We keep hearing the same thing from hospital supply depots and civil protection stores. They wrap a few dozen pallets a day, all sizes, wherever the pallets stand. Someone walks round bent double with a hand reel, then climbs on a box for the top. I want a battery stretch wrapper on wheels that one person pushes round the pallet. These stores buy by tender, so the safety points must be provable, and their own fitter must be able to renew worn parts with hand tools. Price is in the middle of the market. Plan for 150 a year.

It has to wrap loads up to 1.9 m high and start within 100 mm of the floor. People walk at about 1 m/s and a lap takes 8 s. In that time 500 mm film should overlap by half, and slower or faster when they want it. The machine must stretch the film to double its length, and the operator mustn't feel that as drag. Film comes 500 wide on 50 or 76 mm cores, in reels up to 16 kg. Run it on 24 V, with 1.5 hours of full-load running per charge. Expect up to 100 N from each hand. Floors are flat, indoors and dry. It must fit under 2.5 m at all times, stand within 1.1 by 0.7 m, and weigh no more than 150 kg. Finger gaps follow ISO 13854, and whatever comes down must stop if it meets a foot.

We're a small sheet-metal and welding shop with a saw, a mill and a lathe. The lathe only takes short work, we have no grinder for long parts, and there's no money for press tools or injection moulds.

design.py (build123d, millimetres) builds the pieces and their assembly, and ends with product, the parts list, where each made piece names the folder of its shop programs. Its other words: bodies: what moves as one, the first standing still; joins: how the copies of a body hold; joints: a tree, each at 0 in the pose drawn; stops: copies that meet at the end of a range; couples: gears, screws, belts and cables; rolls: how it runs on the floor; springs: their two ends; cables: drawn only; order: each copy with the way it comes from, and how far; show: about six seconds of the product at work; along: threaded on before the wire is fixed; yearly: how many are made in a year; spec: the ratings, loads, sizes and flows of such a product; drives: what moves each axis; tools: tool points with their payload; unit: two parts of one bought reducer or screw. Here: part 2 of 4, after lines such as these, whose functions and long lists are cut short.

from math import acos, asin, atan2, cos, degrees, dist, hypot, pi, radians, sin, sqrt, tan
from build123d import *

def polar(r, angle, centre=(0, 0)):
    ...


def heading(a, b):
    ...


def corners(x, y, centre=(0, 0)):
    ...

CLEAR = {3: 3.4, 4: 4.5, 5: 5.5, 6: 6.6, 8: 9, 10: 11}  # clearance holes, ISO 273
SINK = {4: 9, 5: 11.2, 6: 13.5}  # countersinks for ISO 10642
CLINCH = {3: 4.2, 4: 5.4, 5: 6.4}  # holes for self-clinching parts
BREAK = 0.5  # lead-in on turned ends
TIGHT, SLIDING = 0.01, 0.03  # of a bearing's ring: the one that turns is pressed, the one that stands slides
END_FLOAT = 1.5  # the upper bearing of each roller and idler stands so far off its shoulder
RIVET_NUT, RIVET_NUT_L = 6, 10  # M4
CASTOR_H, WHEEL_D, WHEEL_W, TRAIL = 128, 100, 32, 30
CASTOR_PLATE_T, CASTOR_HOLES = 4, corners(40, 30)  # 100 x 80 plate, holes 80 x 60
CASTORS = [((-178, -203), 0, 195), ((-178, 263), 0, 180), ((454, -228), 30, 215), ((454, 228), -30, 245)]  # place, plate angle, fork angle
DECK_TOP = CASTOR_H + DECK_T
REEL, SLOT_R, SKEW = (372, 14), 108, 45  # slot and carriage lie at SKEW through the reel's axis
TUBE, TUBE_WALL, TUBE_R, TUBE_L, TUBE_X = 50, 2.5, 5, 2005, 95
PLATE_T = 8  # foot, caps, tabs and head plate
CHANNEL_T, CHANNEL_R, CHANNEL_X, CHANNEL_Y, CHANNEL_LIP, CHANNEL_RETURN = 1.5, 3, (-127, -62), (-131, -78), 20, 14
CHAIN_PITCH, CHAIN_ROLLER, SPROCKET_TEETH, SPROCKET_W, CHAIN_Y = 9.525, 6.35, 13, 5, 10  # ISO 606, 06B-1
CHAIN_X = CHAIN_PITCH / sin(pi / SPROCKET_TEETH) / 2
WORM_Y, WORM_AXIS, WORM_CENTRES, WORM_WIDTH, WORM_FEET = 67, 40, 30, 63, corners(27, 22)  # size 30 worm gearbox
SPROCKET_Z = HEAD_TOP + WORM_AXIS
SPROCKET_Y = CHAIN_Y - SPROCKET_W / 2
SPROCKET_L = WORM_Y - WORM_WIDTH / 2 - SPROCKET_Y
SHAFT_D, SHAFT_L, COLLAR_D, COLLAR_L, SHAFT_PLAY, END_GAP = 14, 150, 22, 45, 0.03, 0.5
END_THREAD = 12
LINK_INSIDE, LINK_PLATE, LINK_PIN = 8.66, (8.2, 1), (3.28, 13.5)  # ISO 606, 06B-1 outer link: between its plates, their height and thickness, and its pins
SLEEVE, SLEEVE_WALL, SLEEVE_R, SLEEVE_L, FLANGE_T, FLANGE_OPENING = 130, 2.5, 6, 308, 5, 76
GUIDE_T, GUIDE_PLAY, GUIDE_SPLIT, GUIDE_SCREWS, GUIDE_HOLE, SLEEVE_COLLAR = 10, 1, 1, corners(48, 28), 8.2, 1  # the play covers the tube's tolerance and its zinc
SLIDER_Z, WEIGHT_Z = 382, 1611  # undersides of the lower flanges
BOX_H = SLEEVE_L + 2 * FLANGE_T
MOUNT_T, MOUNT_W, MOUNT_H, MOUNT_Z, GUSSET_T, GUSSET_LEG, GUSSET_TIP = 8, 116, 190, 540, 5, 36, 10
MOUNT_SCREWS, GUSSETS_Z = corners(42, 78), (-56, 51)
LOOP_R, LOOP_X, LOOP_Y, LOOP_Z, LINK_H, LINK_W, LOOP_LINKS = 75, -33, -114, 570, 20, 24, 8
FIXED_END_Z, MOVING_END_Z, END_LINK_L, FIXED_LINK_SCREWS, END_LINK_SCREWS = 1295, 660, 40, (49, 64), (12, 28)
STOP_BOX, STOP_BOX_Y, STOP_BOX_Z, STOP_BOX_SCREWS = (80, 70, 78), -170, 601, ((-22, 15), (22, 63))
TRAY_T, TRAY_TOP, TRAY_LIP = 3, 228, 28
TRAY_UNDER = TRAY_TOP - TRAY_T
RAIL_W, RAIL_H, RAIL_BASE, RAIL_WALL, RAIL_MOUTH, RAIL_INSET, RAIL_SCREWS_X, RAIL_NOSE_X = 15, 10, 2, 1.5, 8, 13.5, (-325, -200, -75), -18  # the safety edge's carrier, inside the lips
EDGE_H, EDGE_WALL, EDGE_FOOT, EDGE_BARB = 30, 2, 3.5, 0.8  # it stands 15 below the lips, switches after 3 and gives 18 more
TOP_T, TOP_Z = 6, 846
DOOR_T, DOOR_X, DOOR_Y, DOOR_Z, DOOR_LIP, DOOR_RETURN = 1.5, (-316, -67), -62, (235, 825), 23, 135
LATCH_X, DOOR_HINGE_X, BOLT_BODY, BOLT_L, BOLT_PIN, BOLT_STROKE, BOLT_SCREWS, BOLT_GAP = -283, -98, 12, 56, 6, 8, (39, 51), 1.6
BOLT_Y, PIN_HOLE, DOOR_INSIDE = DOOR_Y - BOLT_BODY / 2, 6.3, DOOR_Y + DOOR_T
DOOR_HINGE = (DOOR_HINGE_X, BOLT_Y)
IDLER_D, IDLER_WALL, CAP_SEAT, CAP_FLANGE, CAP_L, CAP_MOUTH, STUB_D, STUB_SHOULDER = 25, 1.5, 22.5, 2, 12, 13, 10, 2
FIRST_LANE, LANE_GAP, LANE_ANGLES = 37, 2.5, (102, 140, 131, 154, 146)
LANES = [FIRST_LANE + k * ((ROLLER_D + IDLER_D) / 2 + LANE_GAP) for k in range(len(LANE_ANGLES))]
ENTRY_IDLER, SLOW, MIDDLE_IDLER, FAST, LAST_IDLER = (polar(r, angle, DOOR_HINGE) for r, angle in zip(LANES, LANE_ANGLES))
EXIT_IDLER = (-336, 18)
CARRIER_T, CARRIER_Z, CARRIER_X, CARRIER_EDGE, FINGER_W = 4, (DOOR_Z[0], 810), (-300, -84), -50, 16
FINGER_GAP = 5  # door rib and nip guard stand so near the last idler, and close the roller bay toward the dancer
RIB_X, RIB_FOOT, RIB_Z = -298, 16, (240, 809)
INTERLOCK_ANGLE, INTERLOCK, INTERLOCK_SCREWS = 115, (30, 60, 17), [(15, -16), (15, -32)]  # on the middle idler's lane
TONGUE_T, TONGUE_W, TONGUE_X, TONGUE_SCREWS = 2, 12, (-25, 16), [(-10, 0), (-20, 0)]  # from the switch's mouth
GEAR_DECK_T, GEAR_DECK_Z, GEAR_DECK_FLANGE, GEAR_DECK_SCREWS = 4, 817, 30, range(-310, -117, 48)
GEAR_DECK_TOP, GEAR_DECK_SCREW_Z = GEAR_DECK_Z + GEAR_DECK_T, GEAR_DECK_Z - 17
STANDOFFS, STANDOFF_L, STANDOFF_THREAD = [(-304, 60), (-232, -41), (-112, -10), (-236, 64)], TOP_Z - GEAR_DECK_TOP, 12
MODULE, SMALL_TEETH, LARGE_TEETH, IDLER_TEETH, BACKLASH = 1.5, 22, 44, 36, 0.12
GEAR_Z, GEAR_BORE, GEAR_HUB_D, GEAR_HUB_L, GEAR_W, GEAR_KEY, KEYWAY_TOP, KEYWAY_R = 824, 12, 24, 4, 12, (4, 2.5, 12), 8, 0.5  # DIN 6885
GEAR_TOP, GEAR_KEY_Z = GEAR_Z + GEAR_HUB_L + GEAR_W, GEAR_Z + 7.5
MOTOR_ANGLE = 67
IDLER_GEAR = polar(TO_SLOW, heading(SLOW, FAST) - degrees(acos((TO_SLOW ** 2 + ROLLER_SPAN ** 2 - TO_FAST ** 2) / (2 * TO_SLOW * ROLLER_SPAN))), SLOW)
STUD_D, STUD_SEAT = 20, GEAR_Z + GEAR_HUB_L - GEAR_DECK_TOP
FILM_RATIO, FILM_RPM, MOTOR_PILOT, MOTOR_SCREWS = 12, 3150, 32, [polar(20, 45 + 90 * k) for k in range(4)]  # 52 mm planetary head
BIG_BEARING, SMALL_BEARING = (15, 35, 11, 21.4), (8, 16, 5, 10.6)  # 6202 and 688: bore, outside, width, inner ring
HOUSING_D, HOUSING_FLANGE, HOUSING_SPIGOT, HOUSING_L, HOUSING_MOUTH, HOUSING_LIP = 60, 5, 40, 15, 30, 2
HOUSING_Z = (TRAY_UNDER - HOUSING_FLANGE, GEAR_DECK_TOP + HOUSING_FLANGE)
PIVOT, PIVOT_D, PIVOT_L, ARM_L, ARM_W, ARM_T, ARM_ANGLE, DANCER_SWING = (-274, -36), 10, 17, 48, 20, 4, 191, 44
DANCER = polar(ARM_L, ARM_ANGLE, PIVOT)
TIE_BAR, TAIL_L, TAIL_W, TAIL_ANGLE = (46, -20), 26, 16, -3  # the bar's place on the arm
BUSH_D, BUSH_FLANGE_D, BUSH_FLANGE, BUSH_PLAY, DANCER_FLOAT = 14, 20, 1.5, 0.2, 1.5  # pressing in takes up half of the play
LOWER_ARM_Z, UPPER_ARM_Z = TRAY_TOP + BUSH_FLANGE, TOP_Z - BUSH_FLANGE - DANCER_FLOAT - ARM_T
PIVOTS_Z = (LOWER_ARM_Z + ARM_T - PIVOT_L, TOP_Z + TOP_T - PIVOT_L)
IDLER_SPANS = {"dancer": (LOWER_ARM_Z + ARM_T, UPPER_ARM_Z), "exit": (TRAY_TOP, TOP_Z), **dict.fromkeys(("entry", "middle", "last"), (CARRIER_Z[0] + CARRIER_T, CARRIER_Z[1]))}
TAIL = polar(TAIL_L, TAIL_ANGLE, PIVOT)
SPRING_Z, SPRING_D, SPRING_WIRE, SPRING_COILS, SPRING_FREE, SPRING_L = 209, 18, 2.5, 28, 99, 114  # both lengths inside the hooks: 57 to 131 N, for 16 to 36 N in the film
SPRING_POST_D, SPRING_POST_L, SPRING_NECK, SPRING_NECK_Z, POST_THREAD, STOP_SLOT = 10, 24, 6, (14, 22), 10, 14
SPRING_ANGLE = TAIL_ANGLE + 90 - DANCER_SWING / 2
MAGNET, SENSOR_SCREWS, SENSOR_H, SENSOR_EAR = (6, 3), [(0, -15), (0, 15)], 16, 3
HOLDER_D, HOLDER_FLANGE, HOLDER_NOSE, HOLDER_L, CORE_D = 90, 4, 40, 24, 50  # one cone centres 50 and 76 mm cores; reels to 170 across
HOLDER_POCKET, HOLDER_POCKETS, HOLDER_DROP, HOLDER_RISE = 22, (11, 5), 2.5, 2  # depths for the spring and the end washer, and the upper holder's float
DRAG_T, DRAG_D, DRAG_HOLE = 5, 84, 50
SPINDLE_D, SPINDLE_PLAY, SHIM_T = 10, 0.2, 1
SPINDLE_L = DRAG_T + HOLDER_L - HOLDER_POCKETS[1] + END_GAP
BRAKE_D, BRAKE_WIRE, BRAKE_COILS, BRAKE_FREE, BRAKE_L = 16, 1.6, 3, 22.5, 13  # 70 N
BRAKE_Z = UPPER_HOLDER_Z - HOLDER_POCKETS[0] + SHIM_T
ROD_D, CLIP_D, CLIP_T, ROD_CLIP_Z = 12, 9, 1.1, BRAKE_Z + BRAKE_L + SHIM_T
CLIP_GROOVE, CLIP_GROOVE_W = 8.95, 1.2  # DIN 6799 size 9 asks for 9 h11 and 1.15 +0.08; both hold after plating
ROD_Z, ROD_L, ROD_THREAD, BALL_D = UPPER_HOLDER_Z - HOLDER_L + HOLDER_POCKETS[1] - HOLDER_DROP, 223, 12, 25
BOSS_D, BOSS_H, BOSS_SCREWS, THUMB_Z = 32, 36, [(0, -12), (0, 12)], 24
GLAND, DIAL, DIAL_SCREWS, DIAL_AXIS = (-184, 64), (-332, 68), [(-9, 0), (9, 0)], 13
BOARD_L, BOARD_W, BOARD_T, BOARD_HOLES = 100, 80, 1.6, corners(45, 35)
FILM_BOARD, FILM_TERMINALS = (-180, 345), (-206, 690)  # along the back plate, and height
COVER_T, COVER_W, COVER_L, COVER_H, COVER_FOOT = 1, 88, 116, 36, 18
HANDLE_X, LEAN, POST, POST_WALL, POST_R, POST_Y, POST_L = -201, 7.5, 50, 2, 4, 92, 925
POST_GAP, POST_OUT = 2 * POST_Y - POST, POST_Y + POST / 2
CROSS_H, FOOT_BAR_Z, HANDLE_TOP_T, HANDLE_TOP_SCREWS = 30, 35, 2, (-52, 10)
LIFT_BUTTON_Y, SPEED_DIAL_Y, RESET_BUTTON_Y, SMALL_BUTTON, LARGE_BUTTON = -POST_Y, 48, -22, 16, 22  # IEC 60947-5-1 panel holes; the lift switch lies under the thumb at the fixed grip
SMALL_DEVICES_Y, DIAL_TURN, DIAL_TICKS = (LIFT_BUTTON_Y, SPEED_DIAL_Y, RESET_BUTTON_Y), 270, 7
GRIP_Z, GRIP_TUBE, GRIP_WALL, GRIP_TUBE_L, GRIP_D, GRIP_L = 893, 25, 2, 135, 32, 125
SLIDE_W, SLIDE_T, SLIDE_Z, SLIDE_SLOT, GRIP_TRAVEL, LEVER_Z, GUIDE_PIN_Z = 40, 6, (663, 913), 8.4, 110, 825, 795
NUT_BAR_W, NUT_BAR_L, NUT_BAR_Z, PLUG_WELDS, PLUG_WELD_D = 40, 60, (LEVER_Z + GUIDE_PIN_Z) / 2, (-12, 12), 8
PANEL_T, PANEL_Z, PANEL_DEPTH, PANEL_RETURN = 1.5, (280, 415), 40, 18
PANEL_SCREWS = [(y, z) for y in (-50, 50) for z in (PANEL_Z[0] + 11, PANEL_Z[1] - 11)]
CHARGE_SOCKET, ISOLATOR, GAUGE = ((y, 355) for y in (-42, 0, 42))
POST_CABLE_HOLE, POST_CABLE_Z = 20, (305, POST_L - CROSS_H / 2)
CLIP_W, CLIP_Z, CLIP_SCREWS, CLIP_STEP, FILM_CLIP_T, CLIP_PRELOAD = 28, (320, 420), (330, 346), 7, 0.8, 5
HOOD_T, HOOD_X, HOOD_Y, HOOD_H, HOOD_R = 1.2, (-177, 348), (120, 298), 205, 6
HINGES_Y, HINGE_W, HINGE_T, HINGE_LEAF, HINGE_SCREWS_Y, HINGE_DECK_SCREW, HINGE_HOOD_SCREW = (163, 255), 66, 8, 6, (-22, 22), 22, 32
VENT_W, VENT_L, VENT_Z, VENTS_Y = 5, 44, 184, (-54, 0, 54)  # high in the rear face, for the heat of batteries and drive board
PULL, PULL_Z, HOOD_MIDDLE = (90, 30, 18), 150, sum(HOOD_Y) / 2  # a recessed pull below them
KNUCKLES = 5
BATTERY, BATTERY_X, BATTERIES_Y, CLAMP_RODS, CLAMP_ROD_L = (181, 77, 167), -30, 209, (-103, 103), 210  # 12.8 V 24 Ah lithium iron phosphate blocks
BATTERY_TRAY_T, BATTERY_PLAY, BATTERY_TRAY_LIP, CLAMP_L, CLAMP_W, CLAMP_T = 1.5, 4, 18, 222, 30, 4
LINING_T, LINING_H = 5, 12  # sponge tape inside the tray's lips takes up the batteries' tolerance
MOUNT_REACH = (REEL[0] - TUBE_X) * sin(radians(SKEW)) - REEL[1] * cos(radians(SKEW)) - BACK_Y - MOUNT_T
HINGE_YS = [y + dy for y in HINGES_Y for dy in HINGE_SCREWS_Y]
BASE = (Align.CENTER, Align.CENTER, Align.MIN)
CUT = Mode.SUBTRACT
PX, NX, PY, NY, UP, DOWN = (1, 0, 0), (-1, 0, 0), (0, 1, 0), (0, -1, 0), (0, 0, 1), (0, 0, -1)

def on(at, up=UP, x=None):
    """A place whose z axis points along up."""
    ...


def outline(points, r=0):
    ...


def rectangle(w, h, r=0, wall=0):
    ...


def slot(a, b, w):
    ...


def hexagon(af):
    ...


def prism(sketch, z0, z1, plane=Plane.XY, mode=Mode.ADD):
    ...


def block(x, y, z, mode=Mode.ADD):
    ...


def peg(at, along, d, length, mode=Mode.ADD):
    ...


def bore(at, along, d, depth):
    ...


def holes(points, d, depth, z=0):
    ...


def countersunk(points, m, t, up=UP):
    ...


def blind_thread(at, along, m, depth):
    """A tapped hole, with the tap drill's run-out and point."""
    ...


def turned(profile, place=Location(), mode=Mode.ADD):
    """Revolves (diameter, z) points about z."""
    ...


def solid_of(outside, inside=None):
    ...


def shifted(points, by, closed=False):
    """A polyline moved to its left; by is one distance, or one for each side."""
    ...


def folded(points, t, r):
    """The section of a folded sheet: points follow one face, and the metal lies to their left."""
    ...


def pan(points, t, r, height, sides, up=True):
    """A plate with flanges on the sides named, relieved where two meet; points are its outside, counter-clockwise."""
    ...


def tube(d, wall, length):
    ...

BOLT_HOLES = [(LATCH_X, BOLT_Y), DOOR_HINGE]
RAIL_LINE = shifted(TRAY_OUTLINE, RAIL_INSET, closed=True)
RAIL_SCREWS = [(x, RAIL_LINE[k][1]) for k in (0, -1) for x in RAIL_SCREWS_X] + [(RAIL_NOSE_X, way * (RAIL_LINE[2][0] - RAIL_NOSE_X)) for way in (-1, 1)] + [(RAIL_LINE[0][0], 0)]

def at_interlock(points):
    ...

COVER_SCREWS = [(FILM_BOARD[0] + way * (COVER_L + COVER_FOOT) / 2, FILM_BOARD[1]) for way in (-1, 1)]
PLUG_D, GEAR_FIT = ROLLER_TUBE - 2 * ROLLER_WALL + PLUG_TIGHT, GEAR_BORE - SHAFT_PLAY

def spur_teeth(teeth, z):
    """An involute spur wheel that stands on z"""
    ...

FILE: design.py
IDLER_GEAR_FIT = BIG_BEARING[1] - TIGHT
IDLER_GEAR_BORE = [(BIG_BEARING[1] + 2 * BREAK, 0), (IDLER_GEAR_FIT, BREAK), (IDLER_GEAR_FIT, BIG_BEARING[2]), (HOUSING_MOUTH, BIG_BEARING[2]), (HOUSING_MOUTH, GEAR_W)]
STUD_FIT, STUD_L, STUD_PILOT = BIG_BEARING[0] - SLIDING, STUD_SEAT + BIG_BEARING[2] - END_GAP, (10, GEAR_DECK_T - END_GAP)
GEAR_STUD = [(STUD_PILOT[0] - 2 * BREAK, -STUD_PILOT[1]), (STUD_PILOT[0], BREAK - STUD_PILOT[1]), (STUD_PILOT[0], 0), (STUD_D, 0), (STUD_D, STUD_SEAT), (STUD_FIT, STUD_SEAT), (STUD_FIT, STUD_L - BREAK),
             (STUD_FIT - 2 * BREAK, STUD_L)]


def make_idler_gear():
    with BuildPart() as p:
        spur_teeth(IDLER_TEETH, 0)
        turned([(0, 0), *IDLER_GEAR_BORE, (0, GEAR_W)], mode=CUT)
    return p.part


def make_gear_stud():
    """Its pilot sets the idler gear's centre in the gear deck"""
    with BuildPart() as p:
        solid_of(GEAR_STUD)
        bore((0, 0, STUD_L), DOWN, 5, STUD_L + STUD_PILOT[1])
    return p.part


def idler_length(name):
    return IDLER_SPANS[name][1] - IDLER_SPANS[name][0] - 2 * (STUB_SHOULDER + CAP_FLANGE) - END_FLOAT


def idler_tube(name):
    with BuildPart() as p:
        add(tube(IDLER_D, IDLER_WALL, idler_length(name)))
        for z, way in ((0, UP), (idler_length(name), DOWN)):
            bore((0, 0, z), way, CAP_SEAT, CAP_L)
    return p.part


def make_dancer_tube():
    return idler_tube("dancer")


def make_exit_tube():
    return idler_tube("exit")


def make_entry_tube():
    return idler_tube("entry")


CAP_FIT = CAP_SEAT + 0.05
IDLER_CAP = [(IDLER_D, 0), (IDLER_D, CAP_FLANGE), (CAP_FIT, CAP_FLANGE), (CAP_FIT, CAP_L - BREAK), (CAP_FIT - 2 * BREAK, CAP_L)]
IDLER_CAP_BORE = [(SMALL_BEARING[1] + 0.6, 0), (SMALL_BEARING[1] - TIGHT, 0.3), (SMALL_BEARING[1] - TIGHT, SMALL_BEARING[2]), (CAP_MOUTH, SMALL_BEARING[2]), (CAP_MOUTH, CAP_L)]
STUB_L, STUB_FIT = STUB_SHOULDER + SMALL_BEARING[2] + 2 * END_FLOAT, SMALL_BEARING[0] - SLIDING
IDLER_STUB = [(STUB_D, 0), (STUB_D, STUB_SHOULDER), (STUB_FIT, STUB_SHOULDER), (STUB_FIT, STUB_L - BREAK), (STUB_FIT - 2 * BREAK, STUB_L)]


def make_idler_cap():
    with BuildPart() as p:
        solid_of(IDLER_CAP, IDLER_CAP_BORE)
    return p.part


def make_idler_stub():
    with BuildPart() as p:
        solid_of(IDLER_STUB)
        bore((0, 0, 0), UP, 4, STUB_L)
    return p.part


DANCER_SHAFT = [(PIVOT_D - 2 * BREAK, 0), (PIVOT_D, BREAK), (PIVOT_D, PIVOT_L - BREAK), (PIVOT_D - 2 * BREAK, PIVOT_L)]


def make_dancer_shaft():
    """A short pivot of austenitic steel, which leaves the magnet's field free; only the lower one holds a magnet"""
    with BuildPart() as p:
        solid_of(DANCER_SHAFT)
        d, depth = MAGNET[0] + 0.1, MAGNET[1]
        turned([(0, 0), (d, 0), (d, depth), (0, depth + 0.3 * d)], mode=CUT)
    return p.part


TIE_BAR_L = UPPER_ARM_Z + ARM_T - LOWER_ARM_Z


def make_tie_bar():
    with BuildPart() as p:
        Cylinder(PIVOT_D / 2, TIE_BAR_L, align=BASE)
    return p.part


ARM_TAIL = polar(TAIL_L, TAIL_ANGLE - ARM_ANGLE)


def dancer_arm(lower):
    with BuildPart() as p:
        with BuildSketch() as s:
            add(outline(shifted([(0, 0), TIE_BAR, (ARM_L, 0)], -ARM_W / 2, closed=True), ARM_W / 2))
            if lower:
                add(slot((0, 0), ARM_TAIL, TAIL_W))  # for the spring
        prism(s.sketch, 0, ARM_T)
        holes([(0, 0), TIE_BAR], PIVOT_D + 0.2, ARM_T)
        countersunk([(ARM_L, 0)], 4, ARM_T, DOWN if lower else UP)
        if lower:
            countersunk([ARM_TAIL], 4, ARM_T)
    return p.part


def make_dancer_arm():
    return dancer_arm(True)


def make_upper_dancer_arm():
    return dancer_arm(False)


BUSH_FIT, BUSH_L = BUSH_D + 0.08, BUSH_FLANGE + TOP_T
DANCER_BUSH = [(BUSH_FLANGE_D, 0), (BUSH_FLANGE_D, BUSH_FLANGE), (BUSH_FIT, BUSH_FLANGE), (BUSH_FIT, BUSH_L - 0.3), (BUSH_FIT - 0.6, BUSH_L)]


def make_dancer_bush():
    with BuildPart() as p:
        solid_of(DANCER_BUSH)
        bore((0, 0, 0), UP, PIVOT_D + BUSH_PLAY, BUSH_L)
    return p.part


SPRING_POST_PROFILE = [(SPRING_POST_D, 0), (SPRING_POST_D, SPRING_NECK_Z[0]), (SPRING_NECK, SPRING_NECK_Z[0]), (SPRING_NECK, SPRING_NECK_Z[1]), (SPRING_POST_D, SPRING_NECK_Z[1]),
                       (SPRING_POST_D, SPRING_POST_L - BREAK), (SPRING_POST_D - 2 * BREAK, SPRING_POST_L)]


def make_spring_post():
    """Its neck takes a hook of the spring; the one on the dancer is also its stop"""
    with BuildPart() as p:
        solid_of(SPRING_POST_PROFILE)
        blind_thread((0, 0, 0), UP, 4, POST_THREAD)
    return p.part


def make_dancer_spring():
    return tube(SPRING_D, SPRING_WIRE, SPRING_L)


BOLT_MOUTHS = ((TRAY_TOP + BOLT_GAP, DOWN), (TOP_Z - BOLT_GAP, UP))
DOOR_SCREWS = [(x, z - way[2] * s) for x in (LATCH_X, DOOR_HINGE_X) for z, way in BOLT_MOUTHS for s in BOLT_SCREWS]


def make_door():
    """Lies on its outer face: y points down on the machine. The lip beside the reel is turned back, along the film."""
    (x0, x1), (z0, z1), t = DOOR_X, DOOR_Z, DOOR_T
    corner = (x1 + 2 * t * (tan(radians(DOOR_RETURN / 2)) - 1), 0)
    with BuildPart() as p:
        prism(folded([(x0, 0), corner, polar(DOOR_LIP / sin(radians(DOOR_RETURN)), DOOR_RETURN, corner)], t, t), z0 - z1, 0, Plane.XZ)
        holes([(x, z1 - z) for x, z in DOOR_SCREWS], CLINCH[4], DOOR_T)
    return p.part


def make_door_rib():
    """Stiffens the door beside its latches, and reaches to the last idler"""
    root = (RIB_X, DOOR_INSIDE)
    tip = polar(dist(root, LAST_IDLER) - IDLER_D / 2 - FINGER_GAP, heading(root, LAST_IDLER))
    with BuildPart() as p:
        prism(folded([(-RIB_FOOT, 0), (0, 0), tip], DOOR_T, DOOR_T), RIB_Z[0] - RIB_Z[1], 0, Plane.XZ)
    return p.part


def carrier(lower):
    """A comb on the door; each finger curves along its lane to an idler. The lower middle one goes on, for the interlock's tongue"""
    ends = list(LANE_ANGLES[::2])
    if lower:
        ends[1] = heading(DOOR_HINGE, at_interlock(TONGUE_SCREWS)[0])
    with BuildPart() as p:
        with BuildSketch() as s:
            for r, end in zip(LANES[::2], ends):
                SlotArc(CenterArc(DOOR_HINGE, r, end, 180 - end, mode=Mode.PRIVATE), FINGER_W)
            Polygon((CARRIER_X[0], BOLT_Y), (CARRIER_X[1], BOLT_Y), (CARRIER_X[1], CARRIER_EDGE), (CARRIER_X[0], CARRIER_EDGE), align=None)
            split(bisect_by=Plane.XZ.offset(-DOOR_INSIDE), keep=Keep.BOTTOM)
            fillet(s.vertices().filter_by_position(Axis.Y, CARRIER_EDGE - 0.1, CARRIER_EDGE + 0.1), 3)
        prism(s.sketch, 0, CARRIER_T)
        countersunk([ENTRY_IDLER, MIDDLE_IDLER, LAST_IDLER], 4, CARRIER_T, DOWN if lower else UP)
        if lower:
            holes(at_interlock(TONGUE_SCREWS), 4, CARRIER_T)
    return p.part


def make_lower_carrier():
    return carrier(True)


def make_upper_carrier():
    return carrier(False)


CORE_HOLDER, HOLDER_BORE = [(HOLDER_D, 0), (HOLDER_D, HOLDER_FLANGE), (HOLDER_NOSE, HOLDER_L)], SPINDLE_D + SPINDLE_PLAY


def make_core_holder():
    with BuildPart() as p:
        solid_of(CORE_HOLDER)
        bore((0, 0, 0), UP, HOLDER_BORE, HOLDER_L)
        bore((0, 0, 0), UP, HOLDER_POCKET, HOLDER_POCKETS[0])
        bore((0, 0, HOLDER_L), DOWN, HOLDER_POCKET, HOLDER_POCKETS[1])
    return p.part


def make_drag_disc():
    return tube(DRAG_D, (DRAG_D - DRAG_HOLE) / 2, DRAG_T)


def make_brake_spring():
    return tube(BRAKE_D, BRAKE_WIRE, BRAKE_L)


REEL_SPINDLE = [(SPINDLE_D, 0), (SPINDLE_D, SPINDLE_L - BREAK), (SPINDLE_D - 2 * BREAK, SPINDLE_L)]
ROD_SHOULDER, ROD_GROOVE = BRAKE_Z + HOLDER_RISE - ROD_Z, (ROD_CLIP_Z + CLIP_T - CLIP_GROOVE_W - ROD_Z, ROD_CLIP_Z + CLIP_T - ROD_Z)
HOLDER_ROD = [(SPINDLE_D - 2 * BREAK, 0), (SPINDLE_D, BREAK), (SPINDLE_D, ROD_SHOULDER), (ROD_D, ROD_SHOULDER), (ROD_D, ROD_GROOVE[0]), (CLIP_GROOVE, ROD_GROOVE[0]), (CLIP_GROOVE, ROD_GROOVE[1]), (ROD_D, ROD_GROOVE[1]),
              (ROD_D, ROD_L - ROD_THREAD), (6.2, ROD_L - ROD_THREAD), (6.2, ROD_L - ROD_THREAD + 2.5), (8, ROD_L - ROD_THREAD + 2.5), (8, ROD_L - 0.8), (6.4, ROD_L)]


def make_reel_spindle():
    with BuildPart() as p:
        solid_of(REEL_SPINDLE)
        bore((0, 0, 0), UP, 5, SPINDLE_L)
    return p.part


def make_holder_rod():
    with BuildPart() as p:
        solid_of(HOLDER_ROD)
        blind_thread((0, 0, 0), UP, 5, END_THREAD)
    return p.part


ROD_BOSS, BOSS_BORE, BOSS_THREAD = [(BOSS_D, 0), (BOSS_D, BOSS_H - 1), (BOSS_D - 2, BOSS_H)], ROD_D + 0.1, 8


def make_rod_boss():
    with BuildPart() as p:
        solid_of(ROD_BOSS)
        bore((0, 0, 0), UP, BOSS_BORE, BOSS_H)
        bore((0, 0, THUMB_Z), PX, 6, BOSS_D)
        for x, y in BOSS_SCREWS:
            blind_thread((x, y, 0), UP, 4, BOSS_THREAD)
    return p.part


def make_drive_board():
    with BuildPart() as p:
        prism(rectangle(BOARD_L, BOARD_W), 0, BOARD_T)
        holes(BOARD_HOLES, 3.2, BOARD_T)
    return p.part


def make_board_cover():
    """A hat over the film board, open above and below for air and cables"""
    a, b, t = COVER_L / 2, COVER_L / 2 + COVER_FOOT, COVER_T
    with BuildPart() as p:
        prism(folded([(-b, 0), (t - a, 0), (t - a, COVER_H), (a - t, COVER_H), (a - t, 0), (b, 0)], t, t), -COVER_W / 2, COVER_W / 2, Plane.XZ)
        holes([(x - FILM_BOARD[0], 0) for x, _ in COVER_SCREWS], CLEAR[3], t)
    return p.part


# ---------------------------------------------------------------- handle
def post(near):
    with BuildPart() as p:
        prism(rectangle(POST, POST, POST_R, POST_WALL), -POST / 2, POST_L)
        split(bisect_by=Plane((0, 0, 0), z_dir=(sin(radians(LEAN)), 0, cos(radians(LEAN)))))
        if near:
            for z in CLIP_SCREWS:
                bore((0, -POST / 2, z), PY, RIVET_NUT, POST_WALL)
            bore((0, POST / 2, POST_CABLE_Z[1]), NY, POST_CABLE_HOLE, POST_WALL)
        else:
            for z in (LEVER_Z, GUIDE_PIN_Z):
                bore((0, POST / 2, z), NY, CLEAR[8], POST_WALL)
            for x in PLUG_WELDS:
                bore((x, POST / 2, NUT_BAR_Z), NY, PLUG_WELD_D, POST_WALL)  # filled by the welds
            for z in POST_CABLE_Z:
                bore((0, -POST / 2, z), PY, POST_CABLE_HOLE, POST_WALL)
    return p.part


def make_near_post():
    return post(True)


def make_far_post():
    return post(False)


def make_nut_bar():
    """Plug-welded inside the far post, for the clamp lever and the guide pin"""
    with BuildPart() as p:
        prism(rectangle(NUT_BAR_W, NUT_BAR_L, 3), 0, PLATE_T)
        holes([(0, z - NUT_BAR_Z) for z in (LEVER_Z, GUIDE_PIN_Z)], 8, PLATE_T)
    return p.part


NUT_ROOM = 24


def make_foot_bar():
    with BuildPart() as p:
        prism(rectangle(POST, CROSS_H, POST_R, POST_WALL), -POST_GAP / 2, POST_GAP / 2, Plane.XZ)
    return p.part


def make_cross_bar():
    with BuildPart() as p:
        add(make_foot_bar())
        holes([(0, y) for y in HANDLE_TOP_SCREWS], RIVET_NUT, POST_WALL, CROSS_H / 2 - POST_WALL)
        holes([(0, SPEED_DIAL_Y), (0, RESET_BUTTON_Y)], NUT_ROOM, POST_WALL, CROSS_H / 2 - POST_WALL)
    return p.part


def make_handle_top():
    t = HANDLE_TOP_T
    with BuildPart() as p:
        prism(rectangle(POST, 2 * POST_OUT, POST_R), 0, t)
        holes([(0, y) for y in HANDLE_TOP_SCREWS], CLEAR[4], t)
        holes([(0, y) for y in SMALL_DEVICES_Y], SMALL_BUTTON + 0.2, t)
        holes([(0, POST_Y)], LARGE_BUTTON + 0.5, t)
    return p.part


def make_grip_tube():
    return tube(GRIP_TUBE, GRIP_WALL, GRIP_TUBE_L)


def make_grip_slide():
    spare = (SLIDE_SLOT - 8) / 2
    with BuildPart() as p:
        prism(Pos(0, sum(SLIDE_Z) / 2) * rectangle(SLIDE_W, SLIDE_Z[1] - SLIDE_Z[0], 10), 0, SLIDE_T)
        prism(slot((0, GUIDE_PIN_Z - GRIP_TRAVEL + spare), (0, LEVER_Z - spare), SLIDE_SLOT), 0, SLIDE_T, mode=CUT)
    return p.part


def make_panel():
    (z0, z1), x, t = PANEL_Z, PANEL_DEPTH / 2, PANEL_T
    with BuildPart() as p:
        prism(folded([(-x, z0 + PANEL_RETURN), (-x, z0), (x, z0), (x, z1), (-x, z1), (-x, z1 - PANEL_RETURN)], t, t), -POST_GAP / 2, POST_GAP / 2, Plane.XZ)
        for y, z in PANEL_SCREWS:
            bore((-x, y, z), PX, CLINCH[4], t)
    return p.part


def make_panel_cover():
    """Carries the charging socket, the isolator and the charge gauge"""
    with BuildPart() as p:
        prism(Pos(0, sum(PANEL_Z) / 2) * rectangle(POST_GAP - 6, PANEL_Z[1] - PANEL_Z[0], 3), 0, PANEL_T)
        holes(PANEL_SCREWS, CLEAR[4], PANEL_T)
        holes([CHARGE_SOCKET, ISOLATOR, GAUGE], LARGE_BUTTON + 0.5, PANEL_T)
    return p.part


def make_film_clip():
    """A leaf spring that holds the film's tail against the post, with about 20 N."""
    (z0, z1), t = CLIP_Z, FILM_CLIP_T
    with BuildPart() as p:
        prism(folded([(0, z0), (0, z0 + 38), (-CLIP_STEP, z0 + 50), (0, z1 - 22), (0, z1 - 11), (-CLIP_STEP, z1)], t, 4 * t), -CLIP_W / 2, CLIP_W / 2, Plane.YZ)
        for z in CLIP_SCREWS:
            bore((0, 0, z), NY, CLEAR[4], t)
    return p.part


# ---------------------------------------------------------------- hood
def make_hood():
    (x0, x1), (y0, y1) = HOOD_X, HOOD_Y
    with BuildPart() as p:
        prism(folded([(x1, 0), (x1, HOOD_H), (x0, HOOD_H), (x0, 0)], HOOD_T, HOOD_R), -y1, -y0, Plane.XZ)
        for y in HINGE_YS:
            bore((x1, y, HINGE_T + HINGE_HOOD_SCREW), NX, CLINCH[5], HOOD_T)
        for y in VENTS_Y:
            prism(slot(*[(HOOD_MIDDLE + y + way * (VENT_L - VENT_W) / 2, VENT_Z) for way in (-1, 1)], VENT_W), x0, x0 + HOOD_T, Plane.YZ, CUT)
        prism(Pos(HOOD_MIDDLE, PULL_Z) * rectangle(*PULL[:2], 4), x0, x0 + HOOD_T, Plane.YZ, CUT)
    return p.part

def make_hood_side():
    x0, x1, h = HOOD_X[0] + HOOD_T, HOOD_X[1] - HOOD_T, HOOD_H - HOOD_T
    with BuildPart() as p:
        with BuildSketch() as s:
            Polygon((x0, 0), (x1, 0), (x1, h), (x0, h), align=None)
            fillet(s.vertices().group_by(Axis.Y)[-1], HOOD_R)
        extrude(amount=HOOD_T)
    return p.part


BATTERY_ROOM = (BATTERY[0] + 2 * BATTERY_PLAY, 2 * (BATTERY[1] + BATTERY_PLAY))


def make_battery_tray():
    t = BATTERY_TRAY_T
    x, y = (inside / 2 + t for inside in BATTERY_ROOM)
    with BuildPart() as p:
        pan([(-x, -y), (x, -y), (x, y), (-x, y)], t, t, BATTERY_TRAY_LIP, range(4))
    return p.part


def make_battery_clamp():
    with BuildPart() as p:
        prism(rectangle(CLAMP_L, CLAMP_W, 5), 0, CLAMP_T)
        holes([(r, 0) for r in CLAMP_RODS], CLEAR[6], CLAMP_T)
    return p.part


# ---------------------------------------------------------------- standard parts
def screw(kind, m, length):
    """ISO 4762 "cap", ISO 7380 "button", ISO 10642 "flat" or ISO 4017 "hex"."""
    d, h, key = {"cap": {3: (5.5, 3, 2.5), 4: (7, 4, 3), 5: (8.5, 5, 4), 6: (10, 6, 5), 8: (13, 8, 6)},
                 "button": {3: (5.7, 1.65, 2), 4: (7.6, 2.2, 2.5), 5: (9.5, 2.75, 3), 6: (10.5, 3.3, 4)},
                 "flat": {4: (8.96, 2.48, 2.5), 5: (11.2, 3.1, 3), 6: (13.44, 3.72, 4)},
                 "hex": {8: (13, 5.3, 0), 10: (16, 6.4, 0)}}[kind][m]
    head = {"cap": [(m, 0), (d, 0), (d, 0.9 * h), (0.9 * d, h), (0, h)],
            "button": [(m, 0), (d, 0), (d, 0.15 * h), (0.8 * d, 0.6 * h), (0.5 * d, h), (0, h)],
            "flat": [(m, -h), (d, 0), (0, 0)], "hex": [(m, 0), (0, 0)]}[kind]
    with BuildPart() as p:
        turned([(0, -length), (0.8 * m, -length), (m, 0.1 * m - length), *head])
        if key:
            top = 0 if kind == "flat" else h
            prism(hexagon(key), top - 0.55 * h, top, mode=CUT)
        else:
            prism(hexagon(d), 0, h)
    return p.part


def nut(m, af, h):
    with BuildPart() as p:
        prism(hexagon(af), 0, h)
        bore((0, 0, 0), UP, m, h)
    return p.part


def ring(inside, outside, h):
    return tube(outside, (outside - inside) / 2, h)


def plain(*profile):
    with BuildPart() as p:
        turned(list(profile))
    return p.part


def magnet(size):
    return plain((0, 0), (size[0], 0), size, (0, size[1]))


def stud(m, length):
    return plain((0, 0), (m, 0), (m, -length), (0, -length))


def clinch_nut(m, d):
    return plain((m, -0.9), (CLINCH[m], -0.9), (CLINCH[m], 0), (d, 0), (d, 2), (m, 2))


def lock_nut():
    """ISO 7040, M6."""
    with BuildPart() as p:
        add(nut(6, 10, 5.2))
        turned([(6, 5.2), (9.4, 5.2), (8, 7), (6, 7)])
    return p.part


def e_clip():
    with BuildPart() as p:
        add(ring(CLIP_D, 18.5, CLIP_T))
        block((0, 10), (-3.8, 3.8), (0, CLIP_T), CUT)
    return p.part


def key(size):
    w, _, length = size
    with BuildPart() as p:
        prism(slot((0, (w - length) / 2), (0, (length - w) / 2), w), 0, w, Plane.YZ)
    return p.part


def spacer(m, af, length, thread):
    with BuildPart() as p:
        prism(hexagon(af), 0, length)
        peg((0, 0, 0), DOWN, m, thread)
        bore((0, 0, length), DOWN, m, 2.2 * m)
    return p.part


def standoff():
    with BuildPart() as p:
        prism(hexagon(13), 0, STANDOFF_L)
        for z, way in ((0, UP), (STANDOFF_L, DOWN)):
            bore((0, 0, z), way, 6, STANDOFF_THREAD)
    return p.part


def gland():
    with BuildPart() as p:
        turned([(8, -8), (16, -8), (16, 0), (15.2, 0), (15.2, 5.5), (21.2, 5.5), (21.2, 19), (15.2, 25), (8, 25)])
        prism(hexagon(19), 0, 3.5)
        bore((0, 0, 0), UP, 8, 4)
    return p.part


def grommet(d, t):
    return plain((d - 4, -t), (d, -t), (d, 0), (d + 2 + d / 10, 0), (d + 2, 2), (d - 4, 2))


# ---------------------------------------------------------------- bought units
def castor_plate():
    with BuildPart() as p:
        prism(rectangle(100, 80, 8), CASTOR_H - CASTOR_PLATE_T, CASTOR_H)
        turned([(0, 124), (60, 124), (60, 120.1), (20, 120.1), (20, 111.9), (30, 111.9), (30, 108), (0, 108)])
        holes(CASTOR_HOLES, CLEAR[8], CASTOR_H)
    return p.part


def castor_fork(pedal):
    with BuildPart() as p:
        turned([(20.1, 112), (20.1, 120), (64, 120), (66, 116), (66, 108), (60, 108), (60, 112)])
        with BuildSketch(Plane.XZ) as leg:
            Polygon((-26, 110), (26, 110), (50, 98), (TRAIL + 12, 40), (TRAIL - 8, 40), align=None)
            fillet(leg.vertices().group_by(Axis.Y)[0], 9)
        legs = leg.sketch_local
        for y in (-20, 17.5):
            prism(legs, y, y + 2.5, Plane.XZ)
        peg((TRAIL, -20, WHEEL_D / 2), PY, 12, 40)
        for y in (-24, 20):
            prism(Pos(TRAIL, WHEEL_D / 2) * hexagon(13), y, y + 4, Plane.XZ)
        if pedal:
            prism(outline([(31, 116), (31, 109), (52, 104), (78, 103), (80, 110), (62, 116)]), -10, 10, Plane.XZ)
            prism(outline([(70, 103), (78, 103), (104, 106), (104, 112), (80, 110), (70, 110)]), -14, 14, Plane.XZ)
    return p.part


def castor_hub():
    w = WHEEL_W / 2
    return plain((12.1, -17.4), (26, -17.4), (28, -6), (72, -6), (76, -w), (86, -w), (86, -6), (90, -6), (90, 6), (86, 6), (86, w), (76, w), (72, 6), (28, 6), (26, 17.4), (12.1, 17.4))


def castor_tyre():
    with BuildPart() as p:
        Cylinder(WHEEL_D / 2, WHEEL_W)
        fillet(p.edges().filter_by(GeomType.CIRCLE), 5)
        Cylinder(43, WHEEL_W, mode=CUT)
        Cylinder(45, 12, mode=CUT)
    return p.part


def worm_housing():
    """The origin lies on the output axis (y); the motor sits toward -x."""
    with BuildPart() as p:
        prism(Pos(0, 8.5) * rectangle(80, 97, 4), -28, 28, Plane.XZ)
        for y in ((-28, -22), (22, 28)):
            for x in ((-34, -4), (4, 34)):
                block(x, y, (41, 51), CUT)
            for x in ((-37, -32), (32, 37)):
                for z in ((-34, -14), (-10, 10), (14, 36)):
                    block(x, y, z, CUT)
            block((30, 40), y, (20, 51), CUT)  # the waist beside the worm
        for x in ((-40, -30), (30, 40)):
            for z in ((-34, -12), (-8, 12)):
                block(x, (-16, 16), z, CUT)
        for y in (-14, -2, 10):
            block((-32, 32), (y, y + 4), (53, 57), CUT)
        peg((0, -29, 0), PY, 64, 58)
        peg((0, 28, 0), PY, 56, 3)
        peg((-40, 0, WORM_CENTRES), NX, 44, 8)
        peg((-48, 0, WORM_CENTRES), NX, 80, 7)
        for y, z in corners(23, 23, (0, WORM_CENTRES)):
            prism(Pos(y, z) * hexagon(8), -48, -44.5, Plane.YZ)
        peg((40, 0, WORM_CENTRES), PX, 32, 1.5)
        for y, z in corners(22, 22, (0, -8)):
            bore((40, y, z), NX, 5, 3)
        bore((0, -32, 0), PY, 25.1, 64)
        bore((0, -8.1, 0), PY, 47, 16.2)
        bore((-55, 0, WORM_CENTRES), PX, 14.1, 85.1)
        holes(WORM_FEET, 6, 12, -WORM_AXIS)
    return p.part


def worm_wheel():
    w = WORM_WIDTH / 2
    with BuildPart() as p:
        turned([(SHAFT_D, -w), (25, -w), (25, -8), (45, -8), (45, 8), (25, 8), (25, w), (SHAFT_D, w)])
        block((0, 9.3), (-2.5, 2.5), (-w, w), CUT)
    return p.part


def lift_motor():
    """z runs from the gearbox's flange along the motor."""
    return plain((59, 12), (65, 12), (65, 138), (59, 138), (59, 105), (45, 105), (45, 25), (59, 25))


def lift_armature():
    return plain((0, -85), (14, -85), (14, 0), (9, 0), (9, 12.1), (14, 12.1), (14, 30), (44, 30), (44, 100), (22, 108), (22, 128), (14, 128), (14, 137.9), (9, 137.9), (9, 146), (0, 146))


def lift_motor_plug():
    with BuildPart() as p:
        prism(rectangle(28, 28, 3), -34, 0)
        peg((14, 0, -24), PX, 15, 24)
    return p.part


def sprocket():
    with BuildPart() as p:
        with BuildSketch():
            Circle(CHAIN_X + 2.2)
            with PolarLocations(CHAIN_X, SPROCKET_TEETH):
                Circle(CHAIN_ROLLER / 2 + 0.05, mode=CUT)
                Polygon((-1.2, -2.95), (3, -4.7), (3, 4.7), (-1.2, 2.95), align=None, mode=CUT)
        extrude(amount=SPROCKET_W)
        Cylinder(14, SPROCKET_L, align=BASE)
        bore((0, 0, 0), UP, SHAFT_D, SPROCKET_L)
        block((0, 9.3), (-2.5, 2.5), (0, SPROCKET_L), CUT)
    return p.part


def guide_sleeve():
    return plain((5.3, 0), (8, 0), (8, GUIDE_T), (12, GUIDE_T), (12, GUIDE_T + SLEEVE_COLLAR), (5.3, GUIDE_T + SLEEVE_COLLAR))


def connecting_link():
    """06B-1, along z from its first pin."""
    with BuildPart() as p:
        for y in (-LINK_INSIDE / 2 - LINK_PLATE[1], LINK_INSIDE / 2):
            prism(slot((0, 0), (0, CHAIN_PITCH), LINK_PLATE[0]), y, y + LINK_PLATE[1], Plane.XZ)
        for z in (0, CHAIN_PITCH):
            peg((0, -LINK_PIN[1] / 2, z), PY, *LINK_PIN)
    return p.part


def buffer(d, h, m):
    return plain((0, -PLATE_T), (m, -PLATE_T), (m, 0), (d, 0), (d, h - 3), (d - 6, h), (0, h))


def chain_link(length):
    """One link of the cable chain, along z: two cheeks and two cross bars."""
    h, w = LINK_H / 2, LINK_W / 2
    with BuildPart() as p:
        for y in (-w, w - 3):
            prism(slot((0, 0), (0, length), LINK_H), y, y + 3, Plane.XZ)
        for x in (-h, h - 2):
            block((x, x + 2), (-w, w), (length / 2 - 5, length / 2 + 5))
    return p.part


def cable_chain_bend():
    step = 180 / LOOP_LINKS
    joints = [Vector(x, 0, z) for x, z in (polar(LOOP_R, 180 + step * k) for k in range(LOOP_LINKS + 1))]
    with BuildPart() as p:
        for a, b in zip(joints, joints[1:]):
            add(on(a, b - a, Vector(PY).cross(b - a)) * chain_link((b - a).length))
        for a in joints:
            for y, way in ((-LINK_W / 2, PY), (LINK_W / 2, NY)):
                bore((a.X, y, a.Z), way, 7, 1)
        block((-2 * LOOP_R, 2 * LOOP_R), (-LINK_W, LINK_W), (0, LINK_H), CUT)
    return p.part


def end_link(foot, screws):
    """Its foot, toward -x, has two M4 inserts."""
    with BuildPart() as p:
        Box(LINK_H, LINK_W, END_LINK_L, align=BASE)
        block((-foot - LINK_H / 2, -6), (-LINK_W / 2, LINK_W / 2), (0, screws[-1] + 12))
        block((-4, 8), (-9, 9), (0, END_LINK_L), CUT)
        block((8, 10), (-9, 9), (10, 30), CUT)
        for z in screws:
            bore((-foot - LINK_H / 2, 0, z), PX, 4, foot + 6)
    return p.part


FIXED_FOOT = LOOP_X - LOOP_R - LINK_H / 2 - CHANNEL_X[0] - CHANNEL_T
BRACKET_X = TUBE_X - SLEEVE / 2
MOVING_FOOT = LOOP_X + LOOP_R - LINK_H / 2 - BRACKET_X


def stop_box():
    """Its back, toward +x, lies on the bracket; its other walls are sunk between the corner posts."""
    l, w, h = STOP_BOX
    with BuildPart() as p:
        prism(Pos(-l / 2, 0) * rectangle(l, w, 6), 0, h)
        chamfer(p.edges().group_by(Axis.Z)[-1], 4)
        prism(Pos(-l / 2, 0) * rectangle(l + 2, w + 2, 7, 2), h - 23, h - 21, mode=CUT)
        for y in ((-w / 2, 2 - w / 2), (w / 2 - 2, w / 2)):
            block((10 - l, -10), y, (5, h - 28), CUT)
        block((-l, 2 - l), (10 - w / 2, w / 2 - 10), (5, h - 28), CUT)
        peg((-l / 2, 0, h), UP, 32, 20)
        for y, z in STOP_BOX_SCREWS:
            bore((0, y, z), NX, 4, 10)
    return p.part


def mushroom(d, h):
    with BuildPart() as p:
        Cylinder(d / 2, h, align=BASE)
        fillet(p.edges().group_by(Axis.Z)[-1], 0.6 * h)
        chamfer(p.edges().group_by(Axis.Z)[0], 0.25 * h)
    return p.part


def film_gearhead():
    """Hangs from z = 0."""
    with BuildPart() as p:
        turned([(15.1, 3), (MOTOR_PILOT, 3), (MOTOR_PILOT, 0), (52, 0), (52, -60), (8.1, -60), (8.1, -42), (30.1, -42), (30.1, -19.9), (15.1, -19.9)])
        holes(MOTOR_SCREWS, 4, 10, -10)
    return p.part


def film_motor():
    return plain((8.1, -60), (61, -60), (63, -61), (63, -181), (58, -185), (0, -185), (0, -180.1), (8.1, -180.1), (8.1, -174), (57, -174), (57, -148), (43, -148), (43, -74), (57, -74), (57, -66), (8.1, -66))


def film_armature():
    return plain((0, -30.1), (8, -30.1), (8, -66.1), (12, -66.1), (12, -78), (42, -78), (42, -144), (20, -152), (20, -168), (12, -168), (12, -173.9), (8, -173.9), (8, -180), (0, -180))


def film_motor_shaft():
    seat = GEAR_Z - GEAR_DECK_Z
    end = GEAR_TOP - END_GAP - GEAR_DECK_Z
    with BuildPart() as p:
        turned([(0, -30), (8.2, -30), (8.2, -41.9), (30, -41.9), (30, -20), (15, -20), (15, seat), (GEAR_FIT, seat), (GEAR_FIT, end), (4, end), (4, end - END_THREAD), (0, end - END_THREAD)])
        add(Pos(GEAR_BORE / 2 - GEAR_KEY[1], 0, GEAR_KEY_Z - GEAR_DECK_Z) * key(GEAR_KEY))
    return p.part


def bolt_body():
    """A spring bolt: its mouth at z = 0, its back toward +y."""
    with BuildPart() as p:
        prism(rectangle(BOLT_BODY, BOLT_BODY, 2), -BOLT_L, 0)
        bore((0, 0, 0), DOWN, BOLT_PIN + 0.1, 18 + BOLT_STROKE)
        prism(slot((0, -12), (0, -12 - BOLT_STROKE), 4.2), 0, BOLT_BODY, Plane.XZ, CUT)
        for s in BOLT_SCREWS:
            bore((0, -BOLT_BODY / 2, -s), PY, CLEAR[4], BOLT_BODY)
    return p.part


def bolt_pin():
    with BuildPart() as p:
        turned([(0, -18), (BOLT_PIN, -18), (BOLT_PIN, 6), (BOLT_PIN - 2, 7), (0, 7)])
        peg((0, 0, -12), NY, 4, 11)
    return p.part


def boxed(size, screws, m, foot=0, r=2):
    """A unit that is screwed down through its body, or through a foot of that thickness."""
    with BuildPart() as p:
        prism(rectangle(*size[:2], r), 0, size[2])
        if foot:
            prism(slot(*screws, 14), 0, foot)
        holes(screws, CLEAR[m], size[2])
    return p.part


def hood_pull():
    """Its rim lies on z = 0; a barb on each long wall springs out behind the sheet."""
    w, h, depth = PULL
    with BuildPart() as p:
        prism(rectangle(w + 10, h + 10, 6), 0, 2)
        prism(rectangle(w - 0.2, h - 0.2, 4), -depth, 0)
        for way in (-1, 1):
            prism(outline([(way * (h / 2 - 1), -HOOD_T), (way * (h / 2 + 0.5), -HOOD_T), (way * (h / 2 - 1), -HOOD_T - 8)][::way]), -w / 4, w / 4, Plane.YZ)
        prism(rectangle(w - 3.2, h - 3.2, 2.5), 1.5 - depth, 2, mode=CUT)
    return p.part


def dancer_sensor():
    """Its chip lies 1 mm under the magnet."""
    with BuildPart() as p:
        Cylinder(11, SENSOR_H, align=BASE)
        prism(slot(*SENSOR_SCREWS, 10), 0, SENSOR_EAR)
        holes(SENSOR_SCREWS, CLEAR[3], SENSOR_EAR)
        bore((0, 0, 0), UP, 16, TRAY_UNDER - PIVOTS_Z[0] + 1)
    return p.part


def door_switch():
    """The tongue enters along x, at y = 0."""
    l, w, h = INTERLOCK
    z = CARRIER_Z[0] - TRAY_TOP
    with BuildPart() as p:
        prism(Pos(l / 2, -w / 6) * rectangle(l, w, 2), 0, h)
        block((0, TONGUE_X[1] + 4), (-TONGUE_W / 2 - 3, TONGUE_W / 2 + 3), (z - TONGUE_T - 1.5, z + 2), CUT)
        holes(INTERLOCK_SCREWS, CLEAR[4], h)
    return p.part


def door_tongue():
    with BuildPart() as p:
        prism(Pos(sum(TONGUE_X) / 2, 0) * rectangle(TONGUE_X[1] - TONGUE_X[0], TONGUE_W, 3), -TONGUE_T, 0)
        prism(Pos(TONGUE_X[1] - 7, 0) * rectangle(6, 6), -TONGUE_T, 0, mode=CUT)
        holes(TONGUE_SCREWS, CLEAR[4], TONGUE_T, -TONGUE_T)
    return p.part


def rail_band(width):
    """A strip along the rail's middle line, mitred at its corners."""
    with BuildSketch() as s:
        Polygon(*shifted(RAIL_LINE, -width / 2, closed=True), align=None)
        Polygon(*shifted(RAIL_LINE, width / 2, closed=True), align=None, mode=CUT)
    return s.sketch


def edge_rail():
    """A C-rail that hangs from z = 0, drilled for its screws and for the pins of the door's bolts."""
    with BuildPart() as p:
        prism(rail_band(RAIL_W), -RAIL_H, 0)
        prism(rail_band(RAIL_W - 2 * RAIL_WALL), RAIL_WALL - RAIL_H, -RAIL_BASE, mode=CUT)
        prism(rail_band(RAIL_MOUTH), -RAIL_H, -RAIL_BASE, mode=CUT)
        holes(RAIL_SCREWS, CLEAR[4], RAIL_BASE, -RAIL_BASE)
        holes(BOLT_HOLES, RAIL_MOUTH, RAIL_BASE, -RAIL_BASE)
    return p.part


def safety_edge():
    """Its back lies on the rail's lips at z = 0, and its foot springs out behind them. The contact strips lie in its nose; the hollow above is its overtravel."""
    with BuildPart() as p:
        prism(rail_band(RAIL_W), -EDGE_H, 0)
        chamfer(p.edges().group_by(Axis.Z)[0], 2 * EDGE_WALL)
        prism(rail_band(RAIL_W - 2 * EDGE_WALL), 5 * EDGE_WALL - EDGE_H, -EDGE_WALL, mode=CUT)
        prism(rail_band(RAIL_MOUTH - 0.2), 0, RAIL_WALL)
        prism(rail_band(RAIL_MOUTH + 2 * EDGE_BARB), RAIL_WALL, RAIL_WALL + EDGE_FOOT)
    return p.part


def dial_housing():
    with BuildPart() as p:
        prism(rectangle(28, 30, 4), 0, 22)
        chamfer(p.edges().group_by(Axis.Z)[-1], 2)
        peg((0, 15, DIAL_AXIS), PY, 12, 17)
        bore((0, 32, DIAL_AXIS), NY, 6.1, 24)
        bore((0, 11.1, DIAL_AXIS), NY, 10, 3.2)
        holes(DIAL_SCREWS, 4, 8)
    return p.part


def lobed_knob(d, z0, z1):
    with BuildSketch() as s:
        Circle(d / 2)
        with PolarLocations(d / 2 + 2, 6):
            Circle(3.6, mode=CUT)
    prism(s.sketch, z0, z1)


def dial_knob():
    with BuildPart() as p:
        turned([(0, 8), (9.8, 8), (9.8, 11), (6, 11), (6, 32.1), (16, 32.1), (16, 40), (0, 40)])
        lobed_knob(25, 40, 54)
    return p.part


def thumb_screw():
    """Its tip lies at z = 0."""
    with BuildPart() as p:
        turned([(0, 0), (4.5, 0), (6, 0.7), (6, 16), (13, 16), (13, 25), (0, 25)])
        lobed_knob(23, 25, 36)
    return p.part


def ball_knob():
    with BuildPart() as p:
        with Locations((0, 0, 10)):
            Sphere(BALL_D / 2)
        split(bisect_by=Plane.XY)
        bore((0, 0, 0), UP, 8, ROD_THREAD + 2)
    return p.part


def grip():
    ribs = [point for k in range(10) for z in [14 + 10 * k] for point in ((GRIP_D, z), (GRIP_D - 2, z + 1), (GRIP_D - 2, z + 3), (GRIP_D, z + 4))]
    inside = GRIP_TUBE - 0.6
    return plain((inside, 0), (38, 0), (38, 4), (GRIP_D, 7), *ribs, (GRIP_D, GRIP_L - 10), (34, GRIP_L - 8), (34, GRIP_L - 2), (30, GRIP_L), (0, GRIP_L), (0, GRIP_L - 3), (inside, GRIP_L - 3))


def clamp_lever():
    with BuildPart() as p:
        turned([(0, -20), (8, -20), (8, 0), (16, 0), (16, 14), (21, 16), (21, 44), (16, 52), (0, 52)])
        prism(outline([(6, 28), (8, 46), (80, 67), (84, 59)], 2), -6, 6, Plane.XZ)
    return p.part


def panel_device(thread, head, height, depth):
    return plain((0, -depth), (thread, -depth), (thread, 0), (head, 0), (head, height - 1), (head - 2, height), (0, height))


def lift_button():
    with BuildPart() as p:
        add(panel_device(SMALL_BUTTON, 32, 3, 22))
        prism(outline([(-14, 2), (14, 2), (14, 9), (0, 6), (-14, 9)], 1), -6, 6, Plane.XZ)
    return p.part


def speed_dial():
    """Its ticks stand 5 mm/s apart."""
    with BuildPart() as p:
        add(panel_device(SMALL_BUTTON, 40, 3, 22))
        bore((0, 0, 3), DOWN, 6.1, 18)
        bore((0, 0, -11.9), DOWN, 10, 3.2)
        with Locations((0, 0, 3)), PolarLocations(16.5, DIAL_TICKS, -DIAL_TURN / 2, DIAL_TURN, endpoint=True):
            Box(4, 0.8, 0.8, mode=CUT)
    return p.part


def speed_knob():
    with BuildPart() as p:
        turned([(0, -15), (9.8, -15), (9.8, -12), (6, -12), (6, 3.1), (27, 3.1), (26, 11), (23, 13), (0, 13)])
        block((4, 14), (-0.5, 0.5), (12.4, 13), CUT)
    return p.part


def isolator():
    with BuildPart() as p:
        add(panel_device(LARGE_BUTTON, 34, 6, 32))
        prism(rectangle(30, 8, 3), 6, 20)
    return p.part


def hinge_leaf(fixed):
    """The hinge's axis is y; the deck leaf lies along +x, the hood leaf along +z."""
    w, t, face, knuckle = HINGE_W / 2, HINGE_T, HINGE_LEAF - HINGE_T, HINGE_W / KNUCKLES
    with BuildPart() as p:
        if fixed:
            prism(Pos(18, 0) * rectangle(36, HINGE_W, 4), -t, face)
            bore((0, -w, 0), PY, 2 * t + 0.4, HINGE_W)
            for y in (knuckle * k - w for k in range(0, KNUCKLES, 2)):
                peg((0, y, 0), PY, 2 * t - 1, knuckle)
                block((0, 12), (y, y + knuckle), (-t, face))
            peg((0, -w, 0), PY, 6, HINGE_W)
            with Locations(*[(HINGE_DECK_SCREW, y, face) for y in HINGE_SCREWS_Y]):
                CounterSinkHole(CLEAR[5] / 2, SINK[5] / 2, t, 90)
        else:
            prism(Pos(0, 25) * rectangle(HINGE_W, 50, 4), -t, face, Plane.YZ)
            bore((0, -w, 0), PY, 2 * t + 0.4, HINGE_W)
            for y in (knuckle * k - w + 0.1 for k in range(1, KNUCKLES, 2)):
                peg((0, y, 0), PY, 2 * t - 1, knuckle - 0.2)
                block((-t, face), (y, y + knuckle - 0.2), (0, 12))
            bore((0, -w, 0), PY, 6.1, HINGE_W)
            with Locations(*[on((face, y, HINGE_HOOD_SCREW), PX) for y in HINGE_SCREWS_Y]):
                CounterSinkHole(CLEAR[5] / 2, SINK[5] / 2, t, 90)
    return p.part


def battery_lining():
    with BuildPart() as p:
        prism(rectangle(*BATTERY_ROOM, LINING_T + 2, LINING_T), 0, LINING_H)
    return p.part


BATTERY_POLES = [(78, -24), (-78, -24)]


def battery():
    with BuildPart() as p:
        prism(rectangle(*BATTERY[:2], 3), 0, BATTERY[2])
        chamfer(p.edges().group_by(Axis.Z)[0], 1)
        for x, y in BATTERY_POLES:
            peg((x, y, BATTERY[2]), UP, 12, 4)
    return p.part


# ---------------------------------------------------------------- places
CARRIAGE = Location((*REEL, 0), (0, 0, SKEW))
HANDLE = Location((HANDLE_X, 0, DECK_TOP), (0, -LEAN, 0))
WORM_BOX = Pos(0, WORM_Y, SPROCKET_Z)
LIFT_MOTOR = WORM_BOX * on((-55, 0, WORM_CENTRES), NX)
LIFT_AXLE = on((0, SPROCKET_Y + END_GAP, SPROCKET_Z), PY, PX)
TOP_FACE = TOP_Z + TOP_T
HANDLE_FACE = POST_L + HANDLE_TOP_T
FORKS = [Location((*at, 0), (0, 0, swivel)) for at, _, swivel in CASTORS]
WHEELS = [fork * on((TRAIL, 0, WHEEL_D / 2), PY) for fork in FORKS]


def car(point, z, up=UP, turn=0):
    """A place on the carriage."""
    return CARRIAGE * on((*point, z), up, PX if up[0] == 0 else None) * Rot(0, 0, turn)


def behind(x, y, z, up):
    """A place on an upright face of the carriage."""
    return car((x, y), z, up)


def meshing(turn, teeth, line, others):
    """How a gear is turned that meshes, in the direction line, with one of so many teeth."""
    return line + 180 + 180 / others - (turn - line) * teeth / others


PINION_TURN = meshing(0, LARGE_TEETH, MOTOR_ANGLE, LARGE_TEETH)
IDLER_TURN = meshing(0, LARGE_TEETH, heading(SLOW, IDLER_GEAR), IDLER_TEETH)
ROLLERS = [(FAST, meshing(IDLER_TURN, IDLER_TEETH, heading(IDLER_GEAR, FAST), SMALL_TEETH)), (SLOW, 0)]
HOUSINGS = [car(at, z, up) for z, up in zip(HOUSING_Z, (UP, DOWN)) for at in (FAST, SLOW)]
ROLLER_BEARINGS = [housing * Pos(0, 0, HOUSING_LIP + END_FLOAT * (k > 1)) for k, housing in enumerate(HOUSINGS)] + [car(IDLER_GEAR, GEAR_DECK_TOP + STUD_SEAT)]
STUD_ENDS = [car(IDLER_GEAR, GEAR_DECK_Z, DOWN), car(IDLER_GEAR, GEAR_DECK_TOP + STUD_L + END_GAP)]
HOLDER_ENDS = [car((0, 0), TRAY_TOP + SPINDLE_L), car((0, 0), ROD_Z, DOWN)]
LOWER_ARM = car(PIVOT, LOWER_ARM_Z, UP, ARM_ANGLE)
SPRING_ENDS = [polar(reach - SPRING_NECK / 2, SPRING_ANGLE, TAIL) for reach in (0, SPRING_L)]
IDLERS = {"dancer": DANCER, "exit": EXIT_IDLER, "entry": ENTRY_IDLER, "middle": MIDDLE_IDLER, "last": LAST_IDLER}
STUBS = [car(at, z, up) for name, at in IDLERS.items() for z, up in zip(IDLER_SPANS[name], (UP, DOWN))]
IDLER_ENDS = [stub * Pos(0, 0, STUB_SHOULDER + END_FLOAT * (k % 2)) for k, stub in enumerate(STUBS)]
BOLTS = [car((x, BOLT_Y), z) * Rot(0, 180 * (way == DOWN), 0) for x in (LATCH_X, DOOR_HINGE_X) for z, way in BOLT_MOUTHS]
GUIDES = [on((x, 0, z + h), up, PX) for x, z in ((TUBE_X, SLIDER_Z), (-TUBE_X, WEIGHT_Z)) for h, up in ((0, DOWN), (BOX_H, UP))]
LOWER_HALVES, UPPER_HALVES = ([guide * Rot(0, 0, turn) for guide in GUIDES[k::2] for turn in (0, 180)] for k in (0, 1))
WEDGE = MOUNT_REACH * sqrt(2) - SLEEVE / 2
GUSSETS = [place for z in GUSSETS_Z for place in (Pos(TUBE_X + WEDGE, -SLEEVE / 2, MOUNT_Z + z), on((TUBE_X + SLEEVE / 2, -WEDGE, MOUNT_Z + z + GUSSET_T), DOWN, NY))]
